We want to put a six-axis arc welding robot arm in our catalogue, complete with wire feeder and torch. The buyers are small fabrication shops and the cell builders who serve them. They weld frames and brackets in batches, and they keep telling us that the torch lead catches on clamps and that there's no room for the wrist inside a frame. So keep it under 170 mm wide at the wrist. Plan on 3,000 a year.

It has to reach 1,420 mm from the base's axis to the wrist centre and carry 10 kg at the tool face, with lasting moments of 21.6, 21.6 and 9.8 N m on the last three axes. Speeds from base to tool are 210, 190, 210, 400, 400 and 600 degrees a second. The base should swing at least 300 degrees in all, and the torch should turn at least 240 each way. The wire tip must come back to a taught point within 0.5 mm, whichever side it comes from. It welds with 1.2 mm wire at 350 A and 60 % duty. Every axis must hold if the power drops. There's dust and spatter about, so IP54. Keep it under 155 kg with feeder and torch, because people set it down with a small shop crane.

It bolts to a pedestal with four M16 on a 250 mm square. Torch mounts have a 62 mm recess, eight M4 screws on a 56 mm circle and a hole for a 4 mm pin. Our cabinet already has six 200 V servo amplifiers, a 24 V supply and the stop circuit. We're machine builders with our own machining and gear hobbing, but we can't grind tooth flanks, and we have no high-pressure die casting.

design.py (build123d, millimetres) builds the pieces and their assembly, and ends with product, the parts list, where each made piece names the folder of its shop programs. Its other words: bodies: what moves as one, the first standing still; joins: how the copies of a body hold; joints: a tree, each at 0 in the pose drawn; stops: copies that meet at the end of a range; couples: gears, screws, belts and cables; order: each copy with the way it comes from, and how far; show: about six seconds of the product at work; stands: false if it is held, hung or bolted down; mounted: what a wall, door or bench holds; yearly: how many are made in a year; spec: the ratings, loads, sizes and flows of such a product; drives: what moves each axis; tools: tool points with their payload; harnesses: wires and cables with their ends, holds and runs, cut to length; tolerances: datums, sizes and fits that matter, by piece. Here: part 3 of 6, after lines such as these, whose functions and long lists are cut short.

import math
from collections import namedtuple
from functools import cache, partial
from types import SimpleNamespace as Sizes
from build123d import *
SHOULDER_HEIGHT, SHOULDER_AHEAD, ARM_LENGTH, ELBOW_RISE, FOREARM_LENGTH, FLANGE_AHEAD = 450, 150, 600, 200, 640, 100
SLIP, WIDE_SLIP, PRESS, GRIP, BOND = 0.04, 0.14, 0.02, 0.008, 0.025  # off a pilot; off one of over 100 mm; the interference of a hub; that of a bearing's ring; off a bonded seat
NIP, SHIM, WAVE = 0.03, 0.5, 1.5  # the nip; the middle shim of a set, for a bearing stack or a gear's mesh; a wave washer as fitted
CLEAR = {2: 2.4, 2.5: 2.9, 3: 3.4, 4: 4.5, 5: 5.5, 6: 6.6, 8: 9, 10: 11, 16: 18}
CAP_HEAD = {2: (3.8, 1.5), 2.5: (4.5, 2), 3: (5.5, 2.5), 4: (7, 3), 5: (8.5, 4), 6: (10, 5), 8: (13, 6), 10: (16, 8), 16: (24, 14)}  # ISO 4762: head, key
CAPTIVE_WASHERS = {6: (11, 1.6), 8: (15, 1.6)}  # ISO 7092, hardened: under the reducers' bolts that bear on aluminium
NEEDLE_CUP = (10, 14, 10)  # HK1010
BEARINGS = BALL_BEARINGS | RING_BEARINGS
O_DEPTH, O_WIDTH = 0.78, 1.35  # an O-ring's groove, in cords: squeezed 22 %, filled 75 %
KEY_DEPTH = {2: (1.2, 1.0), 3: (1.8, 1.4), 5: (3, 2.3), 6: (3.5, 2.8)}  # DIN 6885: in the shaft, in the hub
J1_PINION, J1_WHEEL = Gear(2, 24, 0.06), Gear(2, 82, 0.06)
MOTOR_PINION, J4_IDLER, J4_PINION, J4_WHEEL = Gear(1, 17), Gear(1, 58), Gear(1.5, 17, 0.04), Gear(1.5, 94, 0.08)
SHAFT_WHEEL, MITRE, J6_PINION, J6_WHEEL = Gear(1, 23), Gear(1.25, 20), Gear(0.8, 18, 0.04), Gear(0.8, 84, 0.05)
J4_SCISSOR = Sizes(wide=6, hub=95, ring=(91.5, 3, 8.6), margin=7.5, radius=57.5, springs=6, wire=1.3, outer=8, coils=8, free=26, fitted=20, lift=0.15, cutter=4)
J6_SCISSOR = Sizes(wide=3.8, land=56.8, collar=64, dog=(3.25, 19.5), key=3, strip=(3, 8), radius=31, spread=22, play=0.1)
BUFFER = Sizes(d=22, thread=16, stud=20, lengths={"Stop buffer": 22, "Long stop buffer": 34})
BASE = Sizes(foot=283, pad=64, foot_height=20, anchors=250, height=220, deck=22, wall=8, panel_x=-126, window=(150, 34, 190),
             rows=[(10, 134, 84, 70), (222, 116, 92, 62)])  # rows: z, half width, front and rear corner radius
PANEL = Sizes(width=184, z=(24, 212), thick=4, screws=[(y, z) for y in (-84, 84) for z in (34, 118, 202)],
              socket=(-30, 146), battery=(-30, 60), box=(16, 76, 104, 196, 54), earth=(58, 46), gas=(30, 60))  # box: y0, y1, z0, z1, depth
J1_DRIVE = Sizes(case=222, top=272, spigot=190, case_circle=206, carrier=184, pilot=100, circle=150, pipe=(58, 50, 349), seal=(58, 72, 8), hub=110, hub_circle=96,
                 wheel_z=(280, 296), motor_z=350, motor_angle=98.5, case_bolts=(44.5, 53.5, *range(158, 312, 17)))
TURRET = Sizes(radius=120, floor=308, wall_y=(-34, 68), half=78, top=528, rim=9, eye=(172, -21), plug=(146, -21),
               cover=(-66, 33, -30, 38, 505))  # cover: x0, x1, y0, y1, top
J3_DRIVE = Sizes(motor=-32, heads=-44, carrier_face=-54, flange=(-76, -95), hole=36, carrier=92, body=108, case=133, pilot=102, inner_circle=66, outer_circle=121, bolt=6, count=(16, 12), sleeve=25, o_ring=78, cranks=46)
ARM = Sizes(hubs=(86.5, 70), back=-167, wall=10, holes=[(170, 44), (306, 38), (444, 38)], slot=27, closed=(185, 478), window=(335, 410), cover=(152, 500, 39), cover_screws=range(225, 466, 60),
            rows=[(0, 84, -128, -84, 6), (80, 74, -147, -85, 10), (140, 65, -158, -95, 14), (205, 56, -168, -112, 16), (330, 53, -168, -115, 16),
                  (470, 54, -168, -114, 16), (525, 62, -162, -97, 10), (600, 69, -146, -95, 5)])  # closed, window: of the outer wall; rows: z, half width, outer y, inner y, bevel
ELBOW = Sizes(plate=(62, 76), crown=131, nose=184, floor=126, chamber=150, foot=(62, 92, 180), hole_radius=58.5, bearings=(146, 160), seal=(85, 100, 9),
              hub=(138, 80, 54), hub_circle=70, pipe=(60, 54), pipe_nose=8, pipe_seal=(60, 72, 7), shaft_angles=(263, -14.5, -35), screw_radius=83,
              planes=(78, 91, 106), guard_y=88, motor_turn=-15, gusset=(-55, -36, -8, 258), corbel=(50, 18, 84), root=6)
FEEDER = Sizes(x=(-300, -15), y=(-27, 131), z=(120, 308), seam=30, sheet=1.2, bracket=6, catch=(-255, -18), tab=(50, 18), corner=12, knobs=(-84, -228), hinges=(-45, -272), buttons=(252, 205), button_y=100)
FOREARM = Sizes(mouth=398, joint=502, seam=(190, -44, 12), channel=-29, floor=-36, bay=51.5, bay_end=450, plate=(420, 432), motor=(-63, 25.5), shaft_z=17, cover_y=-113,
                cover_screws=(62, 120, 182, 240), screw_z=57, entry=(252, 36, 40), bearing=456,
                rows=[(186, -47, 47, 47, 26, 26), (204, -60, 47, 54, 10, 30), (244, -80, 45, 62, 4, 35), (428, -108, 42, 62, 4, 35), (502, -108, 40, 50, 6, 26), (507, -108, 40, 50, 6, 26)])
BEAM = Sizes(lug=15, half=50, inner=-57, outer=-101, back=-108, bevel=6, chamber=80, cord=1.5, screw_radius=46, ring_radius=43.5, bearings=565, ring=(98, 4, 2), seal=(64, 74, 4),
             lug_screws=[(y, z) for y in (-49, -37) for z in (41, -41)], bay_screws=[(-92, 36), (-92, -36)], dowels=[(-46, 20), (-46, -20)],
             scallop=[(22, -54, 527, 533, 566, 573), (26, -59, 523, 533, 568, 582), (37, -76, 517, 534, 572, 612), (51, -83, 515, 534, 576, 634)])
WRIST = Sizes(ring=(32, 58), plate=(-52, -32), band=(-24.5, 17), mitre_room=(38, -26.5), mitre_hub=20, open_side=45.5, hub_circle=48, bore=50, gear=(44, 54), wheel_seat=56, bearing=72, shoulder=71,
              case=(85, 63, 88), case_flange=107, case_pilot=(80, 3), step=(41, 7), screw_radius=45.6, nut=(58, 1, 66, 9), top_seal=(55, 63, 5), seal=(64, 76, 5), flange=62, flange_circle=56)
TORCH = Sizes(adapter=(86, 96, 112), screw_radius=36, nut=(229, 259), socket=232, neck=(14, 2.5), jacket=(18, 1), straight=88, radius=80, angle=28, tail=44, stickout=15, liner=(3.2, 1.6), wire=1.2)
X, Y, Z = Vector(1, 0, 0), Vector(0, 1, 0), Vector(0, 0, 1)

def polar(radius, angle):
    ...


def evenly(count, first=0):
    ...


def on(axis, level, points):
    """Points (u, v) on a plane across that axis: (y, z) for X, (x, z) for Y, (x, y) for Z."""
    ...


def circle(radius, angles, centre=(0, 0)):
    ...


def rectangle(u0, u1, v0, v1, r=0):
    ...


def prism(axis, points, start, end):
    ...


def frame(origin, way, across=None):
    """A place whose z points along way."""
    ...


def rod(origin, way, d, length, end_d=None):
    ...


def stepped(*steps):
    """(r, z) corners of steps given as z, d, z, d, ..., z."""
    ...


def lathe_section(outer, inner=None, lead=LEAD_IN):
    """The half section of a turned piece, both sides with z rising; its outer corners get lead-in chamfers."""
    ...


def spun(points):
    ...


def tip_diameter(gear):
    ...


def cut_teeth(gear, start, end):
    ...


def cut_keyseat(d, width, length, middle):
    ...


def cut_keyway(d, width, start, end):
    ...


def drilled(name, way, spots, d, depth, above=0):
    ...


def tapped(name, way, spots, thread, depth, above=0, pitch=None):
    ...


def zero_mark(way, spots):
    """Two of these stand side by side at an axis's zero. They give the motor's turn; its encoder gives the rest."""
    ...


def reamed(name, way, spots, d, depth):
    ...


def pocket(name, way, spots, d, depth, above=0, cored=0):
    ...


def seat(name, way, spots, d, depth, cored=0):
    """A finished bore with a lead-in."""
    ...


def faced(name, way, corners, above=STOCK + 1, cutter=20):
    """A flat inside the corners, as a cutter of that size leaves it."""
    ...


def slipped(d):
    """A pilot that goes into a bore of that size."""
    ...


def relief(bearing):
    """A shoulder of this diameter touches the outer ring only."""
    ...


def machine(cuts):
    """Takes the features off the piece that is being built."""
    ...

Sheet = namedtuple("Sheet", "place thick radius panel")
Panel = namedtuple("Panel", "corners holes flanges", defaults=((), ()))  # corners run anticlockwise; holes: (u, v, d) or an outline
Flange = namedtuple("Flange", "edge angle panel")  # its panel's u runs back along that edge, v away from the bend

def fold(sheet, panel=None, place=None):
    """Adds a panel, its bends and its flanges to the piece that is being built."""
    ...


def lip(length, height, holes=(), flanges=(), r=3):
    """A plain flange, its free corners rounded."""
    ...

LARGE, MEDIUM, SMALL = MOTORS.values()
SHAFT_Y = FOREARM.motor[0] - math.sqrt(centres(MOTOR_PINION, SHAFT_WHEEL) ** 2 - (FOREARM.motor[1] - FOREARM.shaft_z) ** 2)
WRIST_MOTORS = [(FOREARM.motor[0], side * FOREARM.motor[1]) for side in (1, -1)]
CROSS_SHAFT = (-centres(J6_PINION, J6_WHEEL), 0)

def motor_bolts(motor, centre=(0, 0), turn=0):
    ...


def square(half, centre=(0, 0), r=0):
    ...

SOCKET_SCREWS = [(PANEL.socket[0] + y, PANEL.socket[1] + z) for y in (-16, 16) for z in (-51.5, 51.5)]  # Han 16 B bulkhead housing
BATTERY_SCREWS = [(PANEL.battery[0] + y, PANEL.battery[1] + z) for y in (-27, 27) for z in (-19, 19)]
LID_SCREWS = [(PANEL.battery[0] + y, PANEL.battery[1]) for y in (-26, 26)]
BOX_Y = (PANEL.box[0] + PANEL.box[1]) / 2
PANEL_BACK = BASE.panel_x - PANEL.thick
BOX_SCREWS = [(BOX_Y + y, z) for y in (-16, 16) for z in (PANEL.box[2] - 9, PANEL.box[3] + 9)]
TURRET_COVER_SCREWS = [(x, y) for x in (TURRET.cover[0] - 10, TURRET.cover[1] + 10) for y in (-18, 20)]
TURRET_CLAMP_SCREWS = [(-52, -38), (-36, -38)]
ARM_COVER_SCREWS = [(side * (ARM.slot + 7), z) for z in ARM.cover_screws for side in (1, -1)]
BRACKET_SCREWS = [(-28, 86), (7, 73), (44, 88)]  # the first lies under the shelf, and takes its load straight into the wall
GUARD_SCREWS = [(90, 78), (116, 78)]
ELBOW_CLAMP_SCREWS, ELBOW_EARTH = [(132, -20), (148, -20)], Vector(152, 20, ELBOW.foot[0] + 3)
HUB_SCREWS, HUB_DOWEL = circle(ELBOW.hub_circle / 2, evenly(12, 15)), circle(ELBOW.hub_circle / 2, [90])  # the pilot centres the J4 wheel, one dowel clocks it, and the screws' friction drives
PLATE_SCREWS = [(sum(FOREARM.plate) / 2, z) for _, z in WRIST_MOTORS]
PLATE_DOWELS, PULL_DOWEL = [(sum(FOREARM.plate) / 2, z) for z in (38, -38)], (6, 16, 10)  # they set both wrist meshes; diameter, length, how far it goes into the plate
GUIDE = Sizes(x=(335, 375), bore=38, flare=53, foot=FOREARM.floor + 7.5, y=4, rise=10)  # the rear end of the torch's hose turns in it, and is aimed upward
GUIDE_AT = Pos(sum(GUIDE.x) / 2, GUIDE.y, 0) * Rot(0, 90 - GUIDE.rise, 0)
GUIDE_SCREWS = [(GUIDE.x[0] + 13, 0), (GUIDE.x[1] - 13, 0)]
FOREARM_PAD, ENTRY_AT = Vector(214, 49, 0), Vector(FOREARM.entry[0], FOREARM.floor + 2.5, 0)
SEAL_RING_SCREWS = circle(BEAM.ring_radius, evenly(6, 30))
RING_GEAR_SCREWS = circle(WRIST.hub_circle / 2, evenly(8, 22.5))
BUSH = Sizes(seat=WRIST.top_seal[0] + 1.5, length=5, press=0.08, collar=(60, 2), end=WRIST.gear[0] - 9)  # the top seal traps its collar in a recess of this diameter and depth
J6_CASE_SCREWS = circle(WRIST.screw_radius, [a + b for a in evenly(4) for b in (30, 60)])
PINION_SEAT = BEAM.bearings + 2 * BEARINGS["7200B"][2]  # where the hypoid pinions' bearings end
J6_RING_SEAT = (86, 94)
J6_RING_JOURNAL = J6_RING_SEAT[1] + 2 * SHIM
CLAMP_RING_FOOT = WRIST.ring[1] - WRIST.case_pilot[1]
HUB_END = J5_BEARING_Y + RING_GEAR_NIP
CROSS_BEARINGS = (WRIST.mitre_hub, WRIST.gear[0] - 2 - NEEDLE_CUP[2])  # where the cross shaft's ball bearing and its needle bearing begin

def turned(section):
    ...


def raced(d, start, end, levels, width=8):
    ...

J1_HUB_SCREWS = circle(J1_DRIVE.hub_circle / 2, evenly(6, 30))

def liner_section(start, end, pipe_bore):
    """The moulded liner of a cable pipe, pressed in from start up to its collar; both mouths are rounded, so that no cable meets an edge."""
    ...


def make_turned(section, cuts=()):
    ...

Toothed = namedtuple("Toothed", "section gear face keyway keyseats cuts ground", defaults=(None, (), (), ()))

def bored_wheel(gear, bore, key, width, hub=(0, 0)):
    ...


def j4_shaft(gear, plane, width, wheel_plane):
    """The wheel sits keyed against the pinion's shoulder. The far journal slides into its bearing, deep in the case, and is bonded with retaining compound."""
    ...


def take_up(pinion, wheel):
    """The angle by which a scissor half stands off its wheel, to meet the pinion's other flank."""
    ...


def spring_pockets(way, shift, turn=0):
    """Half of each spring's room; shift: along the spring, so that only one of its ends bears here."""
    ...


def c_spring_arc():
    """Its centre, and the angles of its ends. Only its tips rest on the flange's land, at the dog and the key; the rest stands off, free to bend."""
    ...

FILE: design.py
def dog_flanks():
    """They leave only the dog of the J6 scissor half's collar."""
    sides = [on(Z, C_SPRING_FOOT, rectangle(-46, 46, *span)) for span in ((-46, 0), (0, 46))]
    return [faced("dog flank", Z, [p.rotate(Axis.Z, angle + J6_TAKE_UP) for p in corners], J6_SCISSOR.strip[1], 16) for corners, angle in zip(sides, J6_SCISSOR.dog)]


J1_LOW, J1_HIGH = J1_DRIVE.wheel_z
J4_FACE, J4_HALF_FACE = (ELBOW.planes[2] + J4_SCISSOR.wide, ELBOW.planes[2] + 17), (ELBOW.planes[2], ELBOW.planes[2] + J4_SCISSOR.wide)
J4_GROOVE = (J4_HALF_FACE[0] - J4_SCISSOR.ring[1] - 0.15, J4_HALF_FACE[0])

J4_HUB = stepped(J4_GROOVE[0] - J4_SCISSOR.margin, slipped(J4_SCISSOR.hub), J4_GROOVE[0], J4_SCISSOR.ring[0], J4_GROOVE[1], slipped(J4_SCISSOR.hub), J4_FACE[0])
J4_TAKE_UP, J6_TAKE_UP = take_up(J4_PINION, J4_WHEEL), take_up(J6_PINION, J6_WHEEL)
J6_FACE = (WRIST.gear[0], WRIST.gear[0] + 7)
J6_HALF_FOOT = J6_FACE[1] + J6_SCISSOR.play
C_SPRING_FOOT = J6_HALF_FOOT + J6_SCISSOR.wide
C_SPRING_CENTRE, C_SPRING_ENDS = c_spring_arc()
J4_WHEEL_BACK = ELBOW.hub[0] - 12
# The J4 wheel seats on the forearm's hub and, through its shim, clamps both inner rings with their spacer, which is ground 0.01 shorter than the case's shoulder: that is the pair's preload.
J4_NOSE, J4_SPACER = ELBOW.bearings[0] - SHIM + NIP, (ELBOW.hub[1] + 0.05, 86, ELBOW.bearings[1] - ELBOW.bearings[0] - BEARINGS["71816"][2] - 0.01)
MITRE_SEAT = (9, 8 + GRIP, (8, 2, 7, 14.5))  # from the cones' apex: where the shaft begins; its diameter; the key
WHEEL_X = FOREARM.plate[1] + 2
GEARS = {
    "J1 pinion": bored_wheel(J1_PINION, LARGE.shaft, LARGE.key[0], 19, (36, 40)),
    "J1 centre wheel": Toothed(lathe_section(stepped(J1_LOW, tip_diameter(J1_WHEEL), J1_HIGH, 75, J1_HIGH + 2, BEARINGS["6814"][0] + GRIP, J1_HIGH + 12), stepped(J1_LOW, J1_DRIVE.hub, J1_LOW + 2, 62, J1_HIGH + 12)),
                               J1_WHEEL, J1_DRIVE.wheel_z, ground=(J1_DRIVE.hub, BEARINGS["6814"][0] + GRIP),
                               cuts=[pocket("screw heads", Z, on(Z, J1_HIGH, J1_HUB_SCREWS), 11, 6.5), drilled("screws", Z, on(Z, J1_HIGH - 6.5, J1_HUB_SCREWS), CLEAR[6], 9)]),
    "Motor pinion": bored_wheel(MOTOR_PINION, SMALL.shaft, SMALL.key[0], 11),
    "J4 idler wheel": bored_wheel(J4_IDLER, 14, 3, 10),
    "J4 first shaft": j4_shaft(MOTOR_PINION, ELBOW.planes[1] - 1, 12, ELBOW.planes[0]),
    "J4 last shaft": j4_shaft(J4_PINION, ELBOW.planes[2] - 1, 19, ELBOW.planes[1]),
    "J4 wheel": Toothed(lathe_section(J4_HUB + stepped(J4_FACE[0], tip_diameter(J4_WHEEL), J4_FACE[1], J4_SPACER[1], J4_NOSE),
                                      stepped(J4_HUB[0][1], 84, J4_WHEEL_BACK, ELBOW.pipe[0] + 0.5, ELBOW.hub[0], ELBOW.hub[1] + SLIP, J4_NOSE), 0.3),
                        J4_WHEEL, J4_FACE, ground=(ELBOW.hub[1] + SLIP, slipped(J4_SCISSOR.hub)),
                        cuts=[*spring_pockets(-Z, J4_SCISSOR.lift / 2), drilled("screws", -Z, on(Z, J4_WHEEL_BACK, HUB_SCREWS), CLEAR[5], 13), drilled("dowel", -Z, on(Z, J4_WHEEL_BACK, HUB_DOWEL), 5.1, 13)]),
    "J4 scissor half": Toothed(lathe_section(stepped(J4_HALF_FACE[0], tip_diameter(J4_WHEEL), J4_HALF_FACE[1]), stepped(J4_HALF_FACE[0], J4_SCISSOR.hub, J4_HALF_FACE[1]), 0.3),
                               J4_WHEEL, J4_HALF_FACE, ground=(J4_SCISSOR.hub,), cuts=spring_pockets(Z, -J4_SCISSOR.lift / 2, -J4_TAKE_UP)),
    "Drive shaft wheel": bored_wheel(SHAFT_WHEEL, 8, 2, 10),
    "J6 cross shaft": Toothed(lathe_section(stepped(*MITRE_SEAT[:2], CROSS_BEARINGS[0] + BEARINGS["688"][2], NEEDLE_CUP[0], WRIST.gear[0], tip_diameter(J6_PINION), WRIST.gear[1]), lead=0.3),
                              J6_PINION, WRIST.gear, keyseats=[MITRE_SEAT[2]], ground=(MITRE_SEAT[1], NEEDLE_CUP[0])),
    "J6 wheel": bored_wheel(J6_WHEEL, WRIST.wheel_seat, 2, J6_FACE[1] - J6_FACE[0]),
    "J6 scissor half": Toothed(lathe_section(stepped(J6_HALF_FOOT, tip_diameter(J6_WHEEL), C_SPRING_FOOT, J6_SCISSOR.collar, C_SPRING_FOOT + J6_SCISSOR.strip[1]), stepped(J6_HALF_FOOT, J6_SCISSOR.land, C_SPRING_FOOT + J6_SCISSOR.strip[1]), 0.3),
                               J6_WHEEL, (J6_HALF_FOOT, C_SPRING_FOOT), ground=(J6_SCISSOR.land,), cuts=dog_flanks()),
}
J6_SEAT = (WRIST.bearing, WRIST.bearing + BEARINGS["RA6008"][2])
FLANGE_THREAD = (J6_SEAT[0] - WRIST.nut[3], J6_SEAT[0] - 2)  # then its relief
# Seal land, wheel seat, the scissor half's land, bearing seat, seal land, tool pilot.
FLANGE_GROUND = (WRIST.top_seal[0], WRIST.wheel_seat + 2 * PRESS, slipped(J6_SCISSOR.land), BEARINGS["RA6008"][0] + GRIP, WRIST.seal[0], WRIST.flange - SLIP)
WHEEL_KEY, SPRING_KEY = (WRIST.wheel_seat, 2, 6, sum(J6_FACE) / 2), (J6_SCISSOR.land, J6_SCISSOR.key, 8, C_SPRING_FOOT + J6_SCISSOR.strip[1] / 2)
FLANGE_SCREWS, FLANGE_DOWEL = circle(WRIST.flange_circle / 2, evenly(8, 22.5)), circle(WRIST.flange_circle / 2, [90])
TOOL_FLANGE = Toothed(
    lathe_section(stepped(BUSH.end + 0.5, FLANGE_GROUND[0], WRIST.gear[0], FLANGE_GROUND[1], J6_FACE[1], FLANGE_GROUND[2], FLANGE_THREAD[0], WRIST.nut[0], FLANGE_THREAD[1], 56.5, J6_SEAT[0], FLANGE_GROUND[3], J6_SEAT[1],
                          FLANGE_GROUND[4], FLANGE_AHEAD - 8, FLANGE_GROUND[5], FLANGE_AHEAD), stepped(BUSH.end + 0.5, WRIST.bore, FLANGE_AHEAD), 0.3),
    None, None, keyseats=[WHEEL_KEY, SPRING_KEY], cuts=[tapped("tool screws", Z, on(Z, FLANGE_AHEAD, FLANGE_SCREWS), 4, 7), reamed("tool dowel", Z, on(Z, FLANGE_AHEAD, FLANGE_DOWEL), 4, 6)])
SHAFT_SEAL = (12, 19, 5)  # keeps the wrist's oil out of the motor bay, whose spur pairs are greased for life
PINION_NUT = (10, 0.75, 18, 4)  # KM0: thread, pitch, diameter, length
SHAFT_END, PINION_TAIL = BEAM.bearings - PINION_NUT[3] - 1, 14  # of a drive shaft; how far the hypoid pinion's shank goes into it
RING_BEARING = WRIST.mitre_hub - CROSS_SHAFT[0] + SHIM  # on the J6 ring shaft, inside the J5 ring gear; along -y from the wrist's centre
RING_KEYS = [(*MITRE_SEAT[2][:3], MITRE_SEAT[2][3] - CROSS_SHAFT[0]), (12, 3, 7, sum(J6_RING_SEAT) / 2)]
SHAFTS = {
    # Its far bearing waits on a wave washer deep in the forearm, so the journal slides into it and is bonded with retaining compound.
    "Drive shaft": Toothed(lathe_section(stepped(WHEEL_X, 8 + PRESS, WHEEL_X + 10, 10 - BOND, FOREARM.bearing + 5, SHAFT_SEAL[0], FOREARM.bearing + 14, 14, SHAFT_END - 2, 12.5, SHAFT_END),
                                         [(0, WHEEL_X), (0, SHAFT_END - PINION_TAIL - 3), *stepped(SHAFT_END - PINION_TAIL - 3, 8, SHAFT_END)], 0.3), None, None, keyseats=[(8, 2, 8, WHEEL_X + 5)],
                           cuts=[reamed("cross pin", X, on(X, 7, [(0, SHAFT_END - PINION_TAIL / 2)]), 3, 15)]),
    # No anvil reaches this shaft once it is in the wrist, so its ring gear and its outer bearing slide on and are bonded with retaining compound.
    "J6 ring shaft": Toothed(lathe_section(stepped(MITRE_SEAT[0] - CROSS_SHAFT[0], MITRE_SEAT[1], RING_BEARING, 20 + GRIP, RING_BEARING + 7, 23, RING_BEARING + 9, 15, J6_RING_SEAT[0] - SHIM, 12 - BOND,
                                                   J6_RING_SEAT[1] - 0.2, 8 - BOND, J6_RING_JOURNAL + BEARINGS["698"][2]), lead=0.3),
                             None, None, keyseats=RING_KEYS, ground=(MITRE_SEAT[1], 20 + GRIP, 12 - BOND, 8 - BOND)),
}


def make_toothed(piece):
    with BuildPart() as part:
        turned(piece.section)
        if piece.gear:
            cut_teeth(piece.gear, *piece.face)
        if piece.keyway:
            cut_keyway(*piece.keyway)
        for keyseat in piece.keyseats:
            cut_keyseat(*keyseat)
        machine(piece.cuts)
    return part.part


def make_c_spring():
    """As fitted, spread between the dog and the key."""
    (deep, wide), (start, end) = J6_SCISSOR.strip, C_SPRING_ENDS
    with BuildPart() as spring:
        with BuildSketch(Pos(C_SPRING_CENTRE) * Plane.XZ.rotated((0, 0, start)).location):
            with Locations((J6_SCISSOR.radius, C_SPRING_FOOT + wide / 2)):
                Rectangle(deep, wide)
        revolve(axis=Axis(C_SPRING_CENTRE, Z), revolution_arc=end - start)
    return spring.part


def make_retaining_ring():
    """DIN 471, as it sits in its groove."""
    groove, thick, wide = J4_SCISSOR.ring
    with BuildPart() as ring:
        with BuildSketch():
            with Locations((-wide / 4, 0)):
                Circle(groove / 2 + wide * 3 / 4)
            with Locations(circle(groove / 2 + wide / 2, (7, -7))):
                Circle(wide / 2 + 0.3)
                Circle(1.75, mode=Mode.SUBTRACT)
            Circle(groove / 2, mode=Mode.SUBTRACT)
            Rectangle(groove, 4, align=(Align.MIN, Align.CENTER), mode=Mode.SUBTRACT)
        extrude(amount=thick)
    return ring.part


# The pipe's nose passes through the wheel into the forearm's hub, where its O-ring shuts the oil out of the cable way.
PIPE_END, PIPE_CORD = ELBOW.hub[0] + ELBOW.pipe_nose, 1.5
PIPE_GROOVE = (PIPE_END - 4.5, PIPE_END - 2.5)
J4_PIPE_SECTION = lathe_section(stepped(ELBOW.plate[0] - 2, ELBOW.pipe[0], J4_WHEEL_BACK - 5, 83, J4_WHEEL_BACK, slipped(ELBOW.pipe[0]), PIPE_GROOVE[0], ELBOW.pipe[0] - 2 * O_DEPTH * PIPE_CORD, PIPE_GROOVE[1],
                                        slipped(ELBOW.pipe[0]), PIPE_END), stepped(ELBOW.plate[0] - 2, ELBOW.pipe[1], PIPE_END), 0.3)
J4_LINER_SECTION = liner_section(ELBOW.plate[0] - 2, FOREARM.rows[1][0], ELBOW.pipe[1])
J4_PIPE_CUTS = [drilled("screws", Z, on(Z, J4_WHEEL_BACK, HUB_SCREWS), CLEAR[5], 6)]
J4_SPACER_SECTION = lathe_section(stepped(0, *J4_SPACER[1:]), stepped(0, J4_SPACER[0], J4_SPACER[2]), 0.3)

# ---------------------------------------------------------------- hypoid sets and mitre gears, bought as lapped pairs
# A shim behind each pinion's head and each ring gear sets the mesh. Each pinion runs in a preloaded back-to-back pair that takes its thrust both ways:
# a nut clamps the inner rings, and the forearm's face clamps the outer ones through a sleeve and a shim. The drive shaft's far bearing floats on a wave washer.
PINION_HEAD = 10.6
J5_RING_BACK = SHIM - HUB_END
J5_RING_CUTS = [drilled("screws", Z, on(Z, J5_RING_BACK + 3, RING_GEAR_SCREWS), CLEAR[4], 4)]
RING_SHIM_SECTION = lathe_section(stepped(-HUB_END, BEARINGS["RA6008"][0] - 0.1, J5_RING_BACK), stepped(-HUB_END, WRIST.mitre_room[0] + 0.05, J5_RING_BACK), 0)
SLEEVE_SECTION = lathe_section(stepped(FOREARM.joint - NIP, slipped(BEARINGS["7200B"][1]), BEAM.bearings - SHIM), stepped(FOREARM.joint - NIP, 25, BEAM.bearings - SHIM), 0.3)


def make_j5_ring_gear():
    """z runs along -y of the wrist. Its pilot goes into the mitre chamber, and holds the J6 ring shaft's bearing."""
    back, face, (_, bore, width) = J5_RING_BACK, -SHAFT_Y - PINION_HEAD / 2 - 0.2, BEARINGS["6804"]
    with BuildPart() as ring:
        turned(lathe_section(stepped(RING_BEARING, slipped(WRIST.mitre_room[0]), back, 65, back + 3, 74, face), stepped(RING_BEARING, bore - GRIP, RING_BEARING + width, relief("6804"), back + 3, 56, face), 0.3))
        machine(J5_RING_CUTS)
    return ring.part


def make_j6_ring_gear():
    face, (start, end) = -SHAFT_Y + PINION_HEAD / 2 + 0.2, J6_RING_SEAT
    with BuildPart() as ring:
        turned(lathe_section([(9, start), (9, face + 3), (18, face + 3), (18, face), (26, face), (26, end)], stepped(start, 12, end), 0.3))
        cut_keyway(12, 3, start - 1, end + 1)
    return ring.part


def make_hypoid_pinion(start, end):
    """Its head lies from start to end along the forearm."""
    shoulder = PINION_SEAT + SHIM
    with BuildPart() as pinion:
        turned(lathe_section(stepped(SHAFT_END - PINION_TAIL, 7.98, SHAFT_END, PINION_NUT[0], BEAM.bearings + 1, 10 + GRIP, shoulder, 14.5, shoulder + 3, 12, shoulder + 14, 8, start, PINION_HEAD, end), lead=0.4))
        add(rod(Vector(-8, 0, SHAFT_END - PINION_TAIL / 2), X, 3, 16), mode=Mode.SUBTRACT)
    return pinion.part


def make_mitre_gear():
    """Straight teeth that run to the apex, which is the origin."""
    radius, face, lean, bore = MITRE.module * MITRE.teeth / 2, 0.7, math.sqrt(0.5), (MITRE_SEAT[1] - PRESS) / 2
    flank = [(-1.5, 0.87), (-0.5, 0.86), (0, 0.76), (0.5, 0.55), (0.95, 0.29)]  # height over the pitch cone and half thickness, in modules
    rise, hub = MITRE.module * lean, WRIST.mitre_hub
    heel = [Vector(radius + h * rise, side * t * MITRE.module, radius - h * rise) for side in (-1, 1) for h, t in flank[::-side]]
    root, back = radius - 1.2 * rise, radius + 1.2 * rise
    with BuildPart() as gear:
        turned([(bore, face * back), (face * root, face * back), (root, back), (root, back + 1), (7, back + 1.5), (7, hub - 0.5), (5.5, hub - 0.5), (5.5, hub), (bore, hub)])
        tooth = Solid.make_loft([Wire.make_polygon([p * f for p in heel]) for f in (face + 0.01, 0.99)], ruled=True)
        with PolarLocations(0, MITRE.teeth):
            add(tooth)
        cut_keyway(8, 2, 0, hub + 1)
    return gear.part


# ================================================================ small made pieces of the forearm and wrist
PLATE_OUTLINE = rectangle(FOREARM.floor - 54, FOREARM.floor + 1, -FOREARM.bay + 1, FOREARM.bay - 1)  # as sawn; only its milled foot and its dowels touch the forearm
MOTOR_PLATE_CUTS = [
    faced("foot", Y, on(Y, FOREARM.floor, rectangle(FOREARM.plate[0] - 15, FOREARM.plate[1] + 15, -FOREARM.bay - 15, FOREARM.bay + 15)), 1.5),
    reamed("dowels", Y, on(Y, FOREARM.floor, PLATE_DOWELS), PULL_DOWEL[0], PULL_DOWEL[2] + 0.5),
    seat("motor pilots", -X, on(X, FOREARM.plate[0], WRIST_MOTORS), SMALL.pilot, FOREARM.plate[1] - FOREARM.plate[0] + 1),
    tapped("motor screws", -X, on(X, FOREARM.plate[0], [p for centre in WRIST_MOTORS for p in motor_bolts(SMALL, centre)]), 4, 14),
    tapped("forearm screws", Y, on(Y, FOREARM.floor, PLATE_SCREWS), 5, 8),
]


def make_motor_plate():
    with BuildPart() as plate:
        add(prism(X, PLATE_OUTLINE, *FOREARM.plate))
        machine(MOTOR_PLATE_CUTS)
    return plate.part


# Both crossed roller bearings have their split outer ring clamped through a shim: by the seal ring's spigot at J5, and by the clamp ring at J6.
# The J6 case is centred by its own pilot, which is turned in one holding with the bearing's seat.
PRESSER, SEAL_RING_NOSE, CLAMP_RING_NOSE, CASE_PILOT_END = slipped(BEARINGS["RA6008"][1]), SHIM - BEAM.ring[2] - NIP, J6_SEAT[0] - SHIM + NIP, CLAMP_RING_FOOT + 0.3
SEAL_RING_SECTION = lathe_section(stepped(SEAL_RING_NOSE, PRESSER, 0, *BEAM.ring[:2]), stepped(SEAL_RING_NOSE, WRIST.shoulder, 0, BEAM.seal[1], BEAM.ring[1]), 0.3)
CLAMP_RING_SECTION = lathe_section(stepped(CLAMP_RING_FOOT, BEARINGS["RA6008"][1] - WIDE_SLIP, CLAMP_RING_NOSE), stepped(CLAMP_RING_FOOT, WRIST.shoulder, CLAMP_RING_NOSE), 0.3)
SEAL_RING_CUTS = [pocket("screw heads", Z, on(Z, BEAM.ring[1], SEAL_RING_SCREWS), 6.5, 2), drilled("screws", Z, on(Z, BEAM.ring[1] - 2, SEAL_RING_SCREWS), CLEAR[3], 3)]
J6_CASE_SECTION = lathe_section(stepped(CASE_PILOT_END, slipped(WRIST.case_pilot[0]), WRIST.ring[1], WRIST.case_flange, WRIST.case[1], WRIST.case[0], WRIST.case[2]),
                                stepped(CASE_PILOT_END, BEARINGS["RA6008"][1] - GRIP, J6_SEAT[1], WRIST.shoulder, WRIST.case[2] - WRIST.seal[2], WRIST.seal[1], WRIST.case[2]), 0.3)
J6_CASE_FLATS = {0: WRIST.open_side, **{side * angle: reach for side in (1, -1) for angle, reach in ((45, 49.5), (90, WRIST.open_side), (135, 49.5))}}  # from the open side
J6_CASE_CUTS = [drilled("screws", -Z, on(Z, WRIST.ring[1], J6_CASE_SCREWS), CLEAR[3], 5),
                *(faced("flat", -Z, [(Rot(0, 0, angle) * Pos(u, v, WRIST.case[1] + 1)).position for u, v, _ in rectangle(reach, reach + 14, -36, 36)], 7, 12) for angle, reach in J6_CASE_FLATS.items()),
                pocket("key flutes", Z, on(Z, WRIST.case[1], J6_CASE_SCREWS), 8, 0, WRIST.case[2] - WRIST.case[1])]
J6_CASE_MARKS = [zero_mark(Y, [Vector(0, WRIST.case[0] / 2, WRIST.case[2] - 4)])]  # beside the tool flange's dowel hole
BUSH_SECTION = lathe_section(stepped(0.1 - BUSH.collar[1], BUSH.collar[0] - 0.4, 0, BUSH.seat + BUSH.press, BUSH.length), stepped(0.1 - BUSH.collar[1], WRIST.bore, BUSH.length), 0.8)  # the torch cable rubs on it
LOCK_NUT_CUTS = [drilled("spanner holes", -Z, on(Z, J6_SEAT[0] - WRIST.nut[3], circle((WRIST.nut[0] + WRIST.nut[2]) / 4, evenly(4))), 2, 3)]


def lock_nut_section(bore=WRIST.nut[0]):
    """It clamps the J6 bearing's inner ring."""
    start, end, mouth = J6_SEAT[0] - WRIST.nut[3], J6_SEAT[0], WRIST.nut[0] / 2 + 0.3
    lead = mouth - bore / 2
    return lathe_section(stepped(start, WRIST.nut[2], end - 1, WRIST.nut[2] - 1, end), [(mouth, start), (bore / 2, start + lead), (bore / 2, end - lead), (mouth, end)], 0.3)


# ================================================================ torch: z along J6 from the wrist centre
MOUNT_SCREWS = circle(TORCH.screw_radius, evenly(4, 45))
ADAPTER_SECTION = lathe_section(stepped(TORCH.adapter[1], TORCH.adapter[0], TORCH.adapter[2]), stepped(TORCH.adapter[1], WRIST.flange, FLANGE_AHEAD, 44, TORCH.adapter[2]), 0.8)
ADAPTER_CUTS = [pocket("screw heads", Z, on(Z, TORCH.adapter[2], FLANGE_SCREWS), 8, 5), drilled("flange screws", Z, on(Z, TORCH.adapter[2] - 5, FLANGE_SCREWS), CLEAR[4], 8),
                tapped("mount screws", Z, on(Z, TORCH.adapter[2], MOUNT_SCREWS), 5, 11), reamed("dowel", -Z, on(Z, FLANGE_AHEAD, FLANGE_DOWEL), 4, 5)]
MOUNT_CUTS = [pocket("screw wells", Z, on(Z, 122, MOUNT_SCREWS), 9.5, 0, 68), drilled("screws", Z, on(Z, 122, MOUNT_SCREWS), CLEAR[5], 11)]
BAND = (146, 154)
# The neck's foot: an O-ring on its nose holds the gas, a key clocks it, and the insulated union nut draws its cone home, which carries the current
FOOT = Sizes(start=216, nose=16, groove=(218.5, 220.5), cord=1.5, key=(16, 3, 6, 227), cone=((9, 232), (11, 246)), collar=(24, 247, 251), thread=(28, 1.5))
FOOT_SECTION = lathe_section([*stepped(FOOT.start, FOOT.nose - SLIP, FOOT.groove[0], FOOT.nose - 2 * O_DEPTH * FOOT.cord, FOOT.groove[1], FOOT.nose - SLIP, FOOT.cone[0][1]), *FOOT.cone,
                              (FOOT.cone[1][0], FOOT.collar[1]), *stepped(FOOT.collar[1], FOOT.collar[0], FOOT.collar[2])],
                             stepped(FOOT.start, TORCH.neck[0] - 2 * TORCH.neck[1], TORCH.socket, TORCH.neck[0] + 0.05, FOOT.collar[2]), 0.3)


def make_torch_mount():
    """Crash mount with its switches and neck socket."""
    start, r, (low, high) = TORCH.adapter[2], TORCH.adapter[0] / 2, FOOT.cone
    outer = [(r, start), (r, 126), (r - 1, 127), (r - 1, 129), (r, 130), (r, BAND[0]), (r - 1, BAND[0]), (r - 1, BAND[1]), (r, BAND[1]), (r, 168, 5), (r - 8, 177), (31, 178), (31, 182), (33, 183),
             (33, 187), (31, 188), (30, 203, 8), (22, 222, 6), (21, TORCH.nut[0] - 1), *stepped(TORCH.nut[0] - 1, FOOT.thread[0], high[1] - 1)]
    inner = [(high[0] - (high[0] - low[0]) / (high[1] - low[1]), high[1] - 1), low, (low[0], low[1] - 1), (FOOT.nose / 2, low[1] - 1), (FOOT.nose / 2, FOOT.start - 1), (0, FOOT.start - 1),
             (0, start + 22), (20.7, start + 22), (20.7, start - 3), (21.5, start - 3), (21.95, start - 2.5), (21.95, start)]
    with BuildPart() as mount:
        turned(outer + inner)
        add([rod(Vector(*p, 204), Vector(*polar(-8, a), 19).normalized(), 3, 18) for a in evenly(12) for p in [polar(28.6, a)]])  # grip ribs
        add(prism(Z, rectangle(0, FOOT.nose / 2 + KEY_DEPTH[3][1], -1.51, 1.51), FOOT.key[3] - 4, high[1]), mode=Mode.SUBTRACT)
        machine(MOUNT_CUTS)
    return mount.part


def make_union_nut():
    (start, end), bore = TORCH.nut, TORCH.jacket[0] / 2 + 0.25
    with BuildPart() as nut:
        turned([(19.5, start), (17.5, end - 1), (16.5, end), (bore, end), (bore, FOOT.collar[2]), (FOOT.thread[0] / 2, FOOT.collar[2]), (FOOT.thread[0] / 2, start)])
        add([rod(Vector(*polar(18.7, a), start + 2), Vector(*polar(-2, a), 29).normalized(), 3, 22) for a in evenly(12)])  # grip ribs
    return nut.part


def make_neck_foot():
    with BuildPart() as foot:
        turned(FOOT_SECTION)
        cut_keyseat(*FOOT.key)
    return foot.part


NECK_BEND = Vector(0, 0, TORCH.socket + TORCH.straight)
NECK_END = Pos(NECK_BEND) * Pos(0, -TORCH.radius) * Rot(TORCH.angle, 0, 0) * Pos(0, TORCH.radius, TORCH.tail)
NECK_THREAD = (10, 1, 12)
JACKET_START, JACKET_BORE = FOOT.collar[2] + 3, TORCH.jacket[0] - 2 * TORCH.jacket[1]


def make_swan(d, bore, start, end):
    """A tube along the neck, from z = start to end beyond the neck's end."""
    with BuildPart() as swan:
        with BuildLine(Plane.YZ) as path:
            run = Line((0, start), (0, NECK_BEND.Z))
            bend = JernArc(run @ 1, run % 1, TORCH.radius, TORCH.angle)
            PolarLine(bend @ 1, TORCH.tail + end, 90 + TORCH.angle)
        with BuildSketch(Plane.XY.offset(start)):
            Circle(d / 2)
            if bore:
                Circle(bore / 2, mode=Mode.SUBTRACT)
        sweep(path=path.line)
    return swan.part


def make_torch_neck():
    """It carries the welding current, and the gas round the wire's liner. Its sheath and the steel jacket are slid on straight, and the three are bent as one."""
    d, wall = TORCH.neck
    with BuildPart() as neck:
        add(make_swan(d, d - 2 * wall, TORCH.socket, 0))
        add(NECK_END * rod(Vector(), -Z, NECK_THREAD[0], NECK_THREAD[2]), mode=Mode.SUBTRACT)
    return neck.part


# From the neck's end. The nozzle is screwed on a brass seat that is pressed on the jacket; a ceramic bush keeps it from the live tip holder, whose shoulder traps it
SEAT = Sizes(start=-22, jacket=-8, shoulder=-6, relief=-3.5, lip=4, end=14, press=0.09)
NOZZLE_THREAD, TIP_AT = (20, 1, 16), 56  # diameter, pitch, its end in the nozzle
SEAT_SECTION = lathe_section(stepped(SEAT.start, 22, SEAT.shoulder - 5, 24, SEAT.shoulder, 18.4, SEAT.relief, NOZZLE_THREAD[0], SEAT.end), stepped(SEAT.start, TORCH.jacket[0] - SEAT.press, SEAT.jacket, JACKET_BORE, SEAT.end), 0.4)
INSULATOR_SECTION = lathe_section(stepped(0, JACKET_BORE - 0.1, 21), stepped(0, 12.2, SEAT.lip - 0.1, 14.2, 21), 0.2)


def nozzle_section(threaded=NOZZLE_THREAD[0]):
    """threaded: the bore's diameter along its thread."""
    d, pitch, end = NOZZLE_THREAD
    mouth, core = SEAT.shoulder, (d - pitch) / 2
    tapped_part = [(core, end), (threaded / 2, end)] * (threaded / 2 > core) + [(threaded / 2, mouth + d / 2 + 0.3 - threaded / 2), (d / 2 + 0.3, mouth)]
    return [(11.5, mouth), (12, mouth + 0.5), (12, 18), (11, 20), (11, 56), (9, 88), (8.6, 88.4), (7.5, 88.4), (7.5, 56), (8.5, 56), (8.5, end + 3), (core, end + 3), *tapped_part]


def make_tip_holder():
    with BuildPart() as holder:
        turned(lathe_section(stepped(-10, NECK_THREAD[0], 0, 12, SEAT.lip, 14, 20, 11, TIP_AT), stepped(-10, 5, TIP_AT - 9, 6, TIP_AT)))
        add([rod(Vector(0, 0, 34), way, 2.5, 8) for way in (X, Y, -X, -Y)], mode=Mode.SUBTRACT)  # gas holes
    return holder.part


def make_contact_tip():
    with BuildPart() as tip:
        turned([(0.7, TIP_AT - 7), (3, TIP_AT - 7), (3, TIP_AT), (4, TIP_AT), (4, TIP_AT + 22), (2.2, TIP_AT + 30), (0.7, TIP_AT + 30)])
    return tip.part


# ================================================================ sheet metal
def tie_slot(u, v):
    return rectangle(u - 2, u + 2, v - 4, v + 4, 1.5)


def cable_bracket(reach, span, tie_at, slots, angle=90):
    """Its two screws lie on the y axis. Its leg is bent at x = reach, between the two y of span; the ties are tie_at along it, through slots at these y."""
    low, high = span
    leg = lip(high - low, tie_at + 9, [tie_slot(high - y, tie_at) for y in slots])
    return Sheet(Pos(), 2, 2, Panel([(reach, low), (reach, high), (-8, 17, 4), (-8, -17, 4)], [(0, y, CLEAR[5]) for y in (-8, 8)], [Flange(0, angle, leg)]))


# Where the harness is tied: at the J1 pipe, and then the grey bundle, the welding lead and the feeder line
POST_REACH, POST_HEIGHTS = 34, {"Base post": 132, "Turret post": 102}
# The clamps' tongues, and the tab at the foot of the arm's cover, lean outward and so aim the loops clear of the arm.
CLAMPS = {"Turret clamp": Sizes(place=Plane((TURRET_CLAMP_SCREWS[0][0] + 8, TURRET_CLAMP_SCREWS[0][1], J1_DRIVE.motor_z), -Y, Z).location, reach=26, lean=30, tie=26, span=(-64, 24), lanes=(-43, -13, 7), slots=(-57, -26, -3, 17)),
          "Elbow clamp": Sizes(place=Plane((ELBOW_CLAMP_SCREWS[0][0] + 8, ELBOW_CLAMP_SCREWS[0][1], ELBOW.foot[0] + 3), -Y, -Z).location, reach=40, lean=20, tie=40, span=(-30, 58), lanes=(36, 7, -13), slots=(51, 19, -3, -23))}
ARM_TAB = Sizes(lean=22, tie=20, slots=(-25, -8.5, 8.5, 25))
ARM_TIES, ARM_LANES = (ARM.cover[0] - ARM_TAB.tie, ARM.window[1] - 18, ARM.cover[1] + 8), (0, 17, -17)
ARM_EARTH = Vector(15, ARM.back, ARM.window[0] + 16)


def panel_spots(points):
    """(y, z) of the base, on the connector panel."""
    return [(-p[0], *p[1:]) for p in points]


WELD_SOCKET, WELD_WINDOW = Vector(PANEL_BACK - 22, BOX_Y, PANEL.box[3]), rectangle(-BOX_Y - 18, -BOX_Y + 18, 116, 176, 12)  # on the box's top; the lead's way through the panel
PANEL_CUTS = [tapped("socket, box and battery screws", -X, on(X, BASE.panel_x - PANEL.thick, SOCKET_SCREWS + BATTERY_SCREWS + BOX_SCREWS), 4, PANEL.thick + 1)]


def box_sheet(place, width, height, depth, top_holes=()):
    """A box open to the wall, with a foot above and below; its face is at z = 0, the wall at z = depth. Holes in its top: how far behind the face, diameter."""
    w, h, wall = width / 2 - 3, height / 2 - 3, depth - 6
    foot = [Flange(2, -90, lip(2 * w - 1, 15, [(w - 0.5 + u, 7.5, CLEAR[4]) for u in (-16, 16)]))]
    corners = [(-w + 0.5, -h), (w - 0.5, -h), (w - 0.5, -h + 0.5), (w, -h + 0.5), (w, h - 0.5), (w - 0.5, h - 0.5), (w - 0.5, h), (-w + 0.5, h), (-w + 0.5, h - 0.5), (-w, h - 0.5), (-w, -h + 0.5), (-w + 0.5, -h + 0.5)]
    ends = [Flange(e, 90, lip(2 * w - 1, wall, [(w - 0.5, behind - 3, d) for behind, d in holes], foot)) for e, holes in ((0, ()), (6, top_holes))]
    return Sheet(place, 1.5, 1.5, Panel(corners, (), [*(Flange(e, 90, lip(2 * h - 1, wall + 2.5)) for e in (3, 9)), *ends]))

def turret_cover():
    x0, x1, y0, y1, top = TURRET.cover
    low, w, depth = J1_DRIVE.motor_z, x1 - x0 - 6, y1 - y0 - 3
    h = top - 3 - low - 3
    foot = lambda edge, flip: [Flange(edge, -90, lip(depth - 8, 15, [((y - y0) if flip else depth - 8 - (y - y0), 8.5, CLEAR[5]) for _, y in TURRET_COVER_SCREWS[:2]]))]
    sides = [Flange(0, 90, Panel([(0, 0), (h - 1, 0), (h - 1, 8), (h - 1, depth), (0, depth, 3)], (), foot(2, True))),
             Flange(6, 90, Panel([(0, 0), (h - 1, 0), (h - 1, depth, 3), (0, depth), (0, 8)], (), foot(3, False)))]
    corners = [(w, 0), (w, h - 1), (w - 1, h - 1), (w - 1, h), (1, h), (1, h - 1), (0, h - 1), (0, 0)]
    return Sheet(Plane((x0 + 3, y1, low + 3), X, -Y).location, 1.5, 1.5, Panel(corners, (), [*sides, Flange(3, 90, lip(w - 2, depth))]))


def arm_cover():
    start, end, half = ARM.cover
    side = [(32, start), (32, start + 8, 6), (half + 3, start + 28, 8), (half + 3, end - 20, 8), (32, end - 2, 6), (32, end + 22, 4)]
    holes = [(*p, CLEAR[6]) for p in (*ARM_COVER_SCREWS, (ARM_EARTH.X, ARM_EARTH.Z))] + [tie_slot(u, z) for z in ARM_TIES[1:] for u in ARM_TAB.slots]
    tab = Flange(2 * len(side) - 1, ARM_TAB.lean, lip(64, ARM_TAB.tie + 12, [tie_slot(32 + u, ARM_TAB.tie) for u in ARM_TAB.slots]))
    return Sheet(Plane((0, ARM.back, 0), X, -Y).location, 2, 2, Panel(side + [(-u, *rest) for u, *rest in side[::-1]], holes, [tab]))


def elbow_guard():
    corners = [(52, 40, 6), (52, -64, 4), (120, -64), (178, 58), (136, 58, 3), (128, 88, 5), (78, 88, 5)]
    slant = math.dist(corners[2], corners[3])
    return Sheet(Plane((0, ELBOW.guard_y + 1, 0), X, -Y).location, 2, 2, Panel(corners, [(*p, CLEAR[5]) for p in GUARD_SCREWS], [Flange(2, 90, lip(slant, 122))]))


DRIVE_SCREWS = [(x, y) for x in (-70, -190) for y in (-8, 22)]


def feeder_bracket():
    t, y = FEEDER.bracket, J3_DRIVE.carrier_face
    top = FEEDER.z[0] - 2 * t
    shelf = Panel([(0, 0), (190, 0), (190, 70, 10), (150, 130, 10), (0, 130, 10)], [(-20 - x, v - y - t, CLEAR[6]) for x, v in DRIVE_SCREWS])
    corners = [(-210, top), (-210, top - 14, 4), (-44, 60, 10), (30, 60, 10), (55, 76, 5), (55, 102, 5), (-20, 102, 5), (-20, top)]
    return Sheet(Plane((0, y, 0), X, -Y).location, t, t, Panel(corners, [(*p, CLEAR[8]) for p in BRACKET_SCREWS], [Flange(7, -90, Panel(shelf.corners, [(190 - u, v, d) for u, v, d in shelf.holes]))]))


FEEDER_SCREWS = [(x, z) for x in (FEEDER.x[0] + 11, FEEDER.x[1] - 11) for z in (FEEDER.z[0] + 16, FEEDER.z[1] - 24)]
HINGE_SCREWS = [(x + u, FEEDER.seam + v) for x in FEEDER.hinges for u in (-15, 15) for v in (-15, 15)]
FEEDER_PLUG, FEEDER_GAS, FEEDER_POWER = (-62, 106), (-112, 106), (-150, 96)
GUARD_AT = (94, 226)  # the plug guard on the feeder's back
CATCH_SCREWS = [(FEEDER.catch[0] + u, FEEDER.catch[1]) for u in (-14, 14)]
FEEDER_TOP_SCREW, STAND_OFF = (sum(FEEDER.hinges) / 2, FEEDER.seam + 15), (14, 40)  # into an insulating post on the wire drive; its diameter and height
SOCKET_FLANGE = (46, 80, 3)  # insulates the torch's socket from the feeder's front: wide, high, thick
SOCKET_FLANGE_SCREWS = [(y, ELBOW_RISE + z) for y in (-15, 15) for z in (-33, 33)]
PILOT = 2.3  # for 2.9 mm tapping screws


def feeder_chassis():
    (x0, x1), (y0, y1), (z0, z1), t = FEEDER.x, FEEDER.y, FEEDER.z, FEEDER.sheet
    bend, width, high = 2 * t, y1 - y0 - 2 * t - 4 * t, z1 - z0 - 3 * t - 0.3
    near = y0 + 3 * t

    def end(holes, front):
        tabs = lambda up: lip(high - 22, 15, [((z - z0 - bend - 4) if not up else high - 22 - (z - z0 - bend - 4), 11 - bend, PILOT) for z in sorted({z for _, z in FEEDER_SCREWS}) if up != front])
        corners = [(0, 0), (width, 0), (width, 4), (width, high - 18), (width - 1.5, high - 18), (width - 1.5, high - 15), (width + bend - 0.3, high - 15), (width + bend - 0.3, high, FEEDER.corner - t),
                   (0.3 - bend, high, FEEDER.corner - t), (0.3 - bend, high - 15), (1.5, high - 15), (1.5, high - 18), (0, high - 18), (0, 4)]
        return Panel(corners, [(width - (y - near) if front else y - near, z - z0 - bend, d) for y, z, d in holes], [Flange(2, 90, tabs(True)), Flange(12, 90, tabs(False))])

    front = end([(0, ELBOW_RISE, 26), *((*p, PILOT) for p in SOCKET_FLANGE_SCREWS), *((FEEDER.button_y, z, 16.2) for z in FEEDER.buttons)], True)
    rear = end([(0, ELBOW_RISE, 12), *((GUARD_AT[0] + y, GUARD_AT[1] + z, PILOT) for y in (-16, 16) for z in (-39, 39))], False)
    holes = [*((*p, CLEAR[6]) for p in DRIVE_SCREWS), *((*p, CLEAR[3]) for p in CATCH_SCREWS), (*FEEDER_PLUG, 16.2), (*FEEDER_GAS, 10.2), (*FEEDER_POWER, 16.2)]
    return Sheet(Pos(0, 0, z0), t, t, Panel(rectangle(x0 + bend, x1 - bend, near, near + width), holes, [Flange(1, 90, front), Flange(3, 90, rear)]))


def feeder_shell(side):
    """The fixed cover (side 1) or the hinged lid (side -1)."""
    (x0, x1), (z0, z1), t, r = FEEDER.x, FEEDER.z, FEEDER.sheet, FEEDER.corner
    edge, seam = FEEDER.y[side > 0] - side * r, FEEDER.seam + side * 0.4
    holes = [(*p, PILOT) for p in HINGE_SCREWS if (p[1] - FEEDER.seam) * side > 0]
    wall = lip(x1 - x0, z1 - z0 - r - (side < 0), [(x - x0, z1 - r - z, 3.2) for x, z in FEEDER_SCREWS if side > 0])
    if side < 0:  # a pull tab hangs below the floor, by the catch
        (wide, long), u, v = FEEDER.tab, x1 - FEEDER.catch[0], wall.corners[-1][1]
        wall.corners[3:3] = [(u + wide / 2, v, 3), (u + wide / 2, v + long, 6), (u - wide / 2, v + long, 6), (u - wide / 2, v, 3)]
    else:
        holes.append((*FEEDER_TOP_SCREW, 3.2))
    return Sheet(Pos(0, 0, z1 - t), t, r - t, Panel(rectangle(x0, x1, *sorted((seam, edge))), holes, [Flange(2 if side > 0 else 0, -90, wall)]))


SHEETS = {
    "Connector panel": Sheet(Plane((BASE.panel_x, 0, 0), -Y, -X).location, PANEL.thick, 3, Panel(rectangle(-PANEL.width / 2, PANEL.width / 2, *PANEL.z, 6), [
        *panel_spots([(*p, CLEAR[6]) for p in (*PANEL.screws, PANEL.earth)] + [(*p, CLEAR[4]) for p in LID_SCREWS] + [(*PANEL.gas, 10.2)]), WELD_WINDOW,
        rectangle(-PANEL.socket[0] - 17.5, -PANEL.socket[0] + 17.5, PANEL.socket[1] - 41, PANEL.socket[1] + 41, 2), square(19.5, panel_spots([PANEL.battery])[0], 2)])),
    "Welding box": box_sheet(Plane((BASE.panel_x - PANEL.thick - PANEL.box[4], BOX_Y, sum(PANEL.box[2:4]) / 2), Y, X).location, PANEL.box[1] - PANEL.box[0], PANEL.box[3] - PANEL.box[2], PANEL.box[4],
                             [(WELD_SOCKET.X - PANEL_BACK + PANEL.box[4], 16.2)]),
    **{name: cable_bracket(POST_REACH - 4, (-17, 17), high - 4, (-8, 8)) for name, high in POST_HEIGHTS.items()},
    **{name: cable_bracket(c.reach, c.span, c.tie, c.slots, -c.lean) for name, c in CLAMPS.items()},
    "Turret cover": turret_cover(),
    "Arm cover": arm_cover(),
    "Elbow guard": elbow_guard(),
    "Feeder bracket": feeder_bracket(),
    "Feeder chassis": feeder_chassis(),
    "Feeder cover": feeder_shell(1),
    "Feeder lid": feeder_shell(-1),
    "Feeder plug guard": box_sheet(Plane((FEEDER.x[0] - 36, *GUARD_AT), Y, X).location, 72, 60, 36),
}
SHEET_CUTS = {"Connector panel": PANEL_CUTS}


def make_sheet(name):
    with BuildPart() as piece:
        fold(SHEETS[name])
        machine(SHEET_CUTS.get(name, ()))
    return piece.part


# ================================================================ standard parts and other bought units
def cut_key_socket(across, top, depth):
    with BuildSketch(Plane.XY.offset(top)) as socket:
        RegularPolygon(across / 2, 6, major_radius=False)
    extrude(socket.sketch, -depth, mode=Mode.SUBTRACT)


def make_screw(kind, d, length):
    shank = [(0, -length), (d * 0.4, -length), (d / 2, d * 0.1 - length), (d / 2, 0)]
    with BuildPart() as screw:
        if kind == "ISO4762":
            head, key = CAP_HEAD[d]
            turned(shank + [(head / 2, 0), (head / 2, d * 0.9), (head / 2 - d * 0.1, d), (0, d)])
            cut_key_socket(key, d, d * 0.55)
        elif kind == "SEMS":  # its length counts from the head
            (head, key), (washer, thick) = CAP_HEAD[d], CAPTIVE_WASHERS[d]
            turned([(r, z + thick) for r, z in shank[:-1]] + [(d / 2, 0), *stepped(0, washer, thick, head, thick + d * 0.9), (head / 2 - d * 0.1, thick + d), (0, thick + d)])
            cut_key_socket(key, thick + d, d * 0.55)
        else:  # button and pan heads
            high = d * (0.55 if kind == "ISO7380" else 0.75)
            turned(shank + [(d * 0.95, 0), (d * 0.95, high * 0.25), (d * 0.6, high, d * 0.4), (0, high)])
            cut_key_socket(d * 0.6, high, high * 0.6)
    return screw.part


def make_nut(d, across, high):
    with BuildPart() as nut:
        with BuildSketch():
            RegularPolygon(across / 2, 6, major_radius=False)
            Circle(d / 2, mode=Mode.SUBTRACT)
        extrude(amount=high)
    return nut.part


def make_pin(d, length):
    return make_turned(lathe_section(stepped(0, d, length), lead=0.3))


def make_diamond_pin(d, length, shank, land):
    """Round over its shank; its head is relieved along x and touches its hole on two lands."""
    with BuildPart() as pin:
        add(make_turned(lathe_section(stepped(0, d + GRIP, shank, d - GRIP, length), lead=0.3)))
        with BuildSketch(Plane.XY.offset(shank)):
            Circle(d)
            Polygon((land / 2, d / 2), (-land / 2, d / 2), (-d / 3, 0), (-land / 2, -d / 2), (land / 2, -d / 2), (d / 3, 0), align=None, mode=Mode.SUBTRACT)
        extrude(amount=length - shank, mode=Mode.SUBTRACT)
    return pin.part


def make_key(width, length):
    """DIN 6885 A, from the floor of its seat along x."""
    with BuildPart() as key:
        with BuildSketch(Plane((0, 0, 0), Z, X)):
            SlotOverall(length, width)
        extrude(amount=width)
    return key.part


def make_bearing_ring(bearing, outer):  # balls and cage are part of the rings
    bore, outside, width = BEARINGS[bearing]
    split, ridge = bore + 0.32 * (outside - bore), (outside - bore) * 0.16
    if outer:
        inner = [(relief(bearing) / 2 - 0.3, 0), (relief(bearing) / 2 - 0.3, 0.3), *raced(split + 0.1, 0.3, width - 0.3, [width / 2], ridge), (relief(bearing) / 2 - 0.3, width - 0.3), (relief(bearing) / 2 - 0.3, width)]
        return make_turned(lathe_section(stepped(0, outside, width), inner, 0.3))
    return make_turned(lathe_section(raced(split, 0, width, [width / 2], ridge), stepped(0, bore, width), 0.5))


def make_seal(bore, outside, width):
    r, big, wall = bore / 2, outside / 2, min(1.5, width / 4)
    return make_turned([(r + wall * 0.4, 0), (big, 0), (big, width), (big - wall, width), (big - wall, wall), (r + wall * 1.3, wall), (r + wall * 1.3, width * 0.85), (r + 0.3, width * 0.85), (r, width * 0.65)])


def make_o_ring(bore, cord):
    with BuildPart() as ring:
        Torus((bore + cord) / 2, cord / 2)
    return ring.part


def make_wave_washer(bearing):
    """Three waves; it bears on the outer ring, and is drawn 0.2 into it."""
    inner, outer, thick = relief(bearing) / 2, BEARINGS[bearing][1] / 2 - 0.3, 0.3
    rise = (WAVE + 0.2 - thick) / 2
    with BuildPart() as washer:
        for first in evenly(6):
            edges = [Edge.make_spline([Vector(*polar(r, a), rise - rise * math.cos(math.radians(3 * a))) for a in (first + 7.5 * k for k in range(9))]) for r in (inner, outer)]
            extrude(Face.make_surface_from_curves(*edges), thick, dir=Z)
    return washer.part


def make_lock_nut():
    thread, _, d, length = PINION_NUT
    with BuildPart() as nut:
        turned([(thread / 2, 0), (d / 2, 0), (d / 2, length - 1), (d / 2 - 2.25, length), (thread / 2, length)])
        with PolarLocations(d / 2, 4):
            Box(4, 3, 3 * length, mode=Mode.SUBTRACT)
    return nut.part


def make_buffer(length):
    """A steel pin with a polyurethane sleeve, standing on its stud."""
    with BuildPart() as buffer:
        turned(lathe_section(stepped(-BUFFER.stud, BUFFER.thread, 0, BUFFER.d, length), lead=1))
        cut_key_socket(8, length, 7)
    return buffer.part


def entry_way():
    return Vector(*polar(1, -FOREARM.entry[2]))


def make_cable_entry():
    """A slit grommet that closes round the wrist's sleeved wires; in the forearm's frame."""
    (x, d, _), floor = FOREARM.entry, FOREARM.floor
    with BuildPart() as grommet:
        add(spun(lathe_section(stepped(-3, d + 8, 0, d + 0.4, 8), lead=1)).moved(frame(Vector(x, floor, 0), Y)))
        add(rod(ENTRY_AT - entry_way() * 30, entry_way(), 9.5, 60), mode=Mode.SUBTRACT)
    return grommet.part


GUIDE_CUTS = [tapped("screws", -Y, on(Y, GUIDE.foot, GUIDE_SCREWS), 4, 7)]


def make_conduit_guide():
    """In the forearm's frame."""
    (start, end), r, flare = GUIDE.x, GUIDE.bore / 2, GUIDE.flare / 2
    half = (end - start) / 2
    with BuildPart() as guide:
        add([rod(Z * -half, Z, GUIDE.flare + 4, 2 * half).moved(GUIDE_AT), prism(X, rectangle(GUIDE.foot, GUIDE.y, -10, 10, 2), start + 4, end - 4)])
        add(spun([(0, -half), (flare, -half), (r, 12 - half, 20), (r, half - 12, 20), (flare, half), (0, half)]).moved(GUIDE_AT), mode=Mode.SUBTRACT)
        machine(GUIDE_CUTS)
    return guide.part


def make_plug(d, length):
    with BuildPart() as plug:
        turned([(0, -length), (d / 2 - 0.6, -length), (d / 2, 0.6 - length), (d / 2, 0), (0, 0)])
        cut_key_socket(d / 2, 0, length * 0.55)
    return plug.part


def make_eye_bolt():
    """DIN 580 M10."""
    with BuildPart() as eye:
        turned([(0, -17), (5, -17), (5, 0), (12.5, 0), (12.5, 3), (7, 9), (0, 9)])
        with Locations(Plane.YZ * Pos(0, 23)):
            Torus(17, 4.5)
    return eye.part


def make_panel_fitting(thread, shank, *head):
    """A socket, button or union that a nut holds in a panel at z = 0; head: diameter, height, diameter, height, ..."""
    return make_turned(lathe_section(stepped(-shank, thread, 0, *head), lead=1))


BOOT = Sizes(d=20, rise=12, back=13, mouth=-12, contact=(13, 8, 11))  # of the angled welding socket; contact: outside, bore, length


def make_angled_socket():
    """Its nut holds it in a panel at z = 0; its red boot lies along x."""
    with BuildPart() as socket:
        turned(lathe_section(stepped(-18, 16, 0, 24, 3, 16, BOOT.rise), lead=1))
        add(spun([(0, 0), (BOOT.d / 2, 0, 6), (BOOT.d / 2, BOOT.back - BOOT.mouth, 1.5), (0, BOOT.back - BOOT.mouth)]).moved(frame(Vector(BOOT.back, 0, BOOT.rise), -X)))
    return socket.part
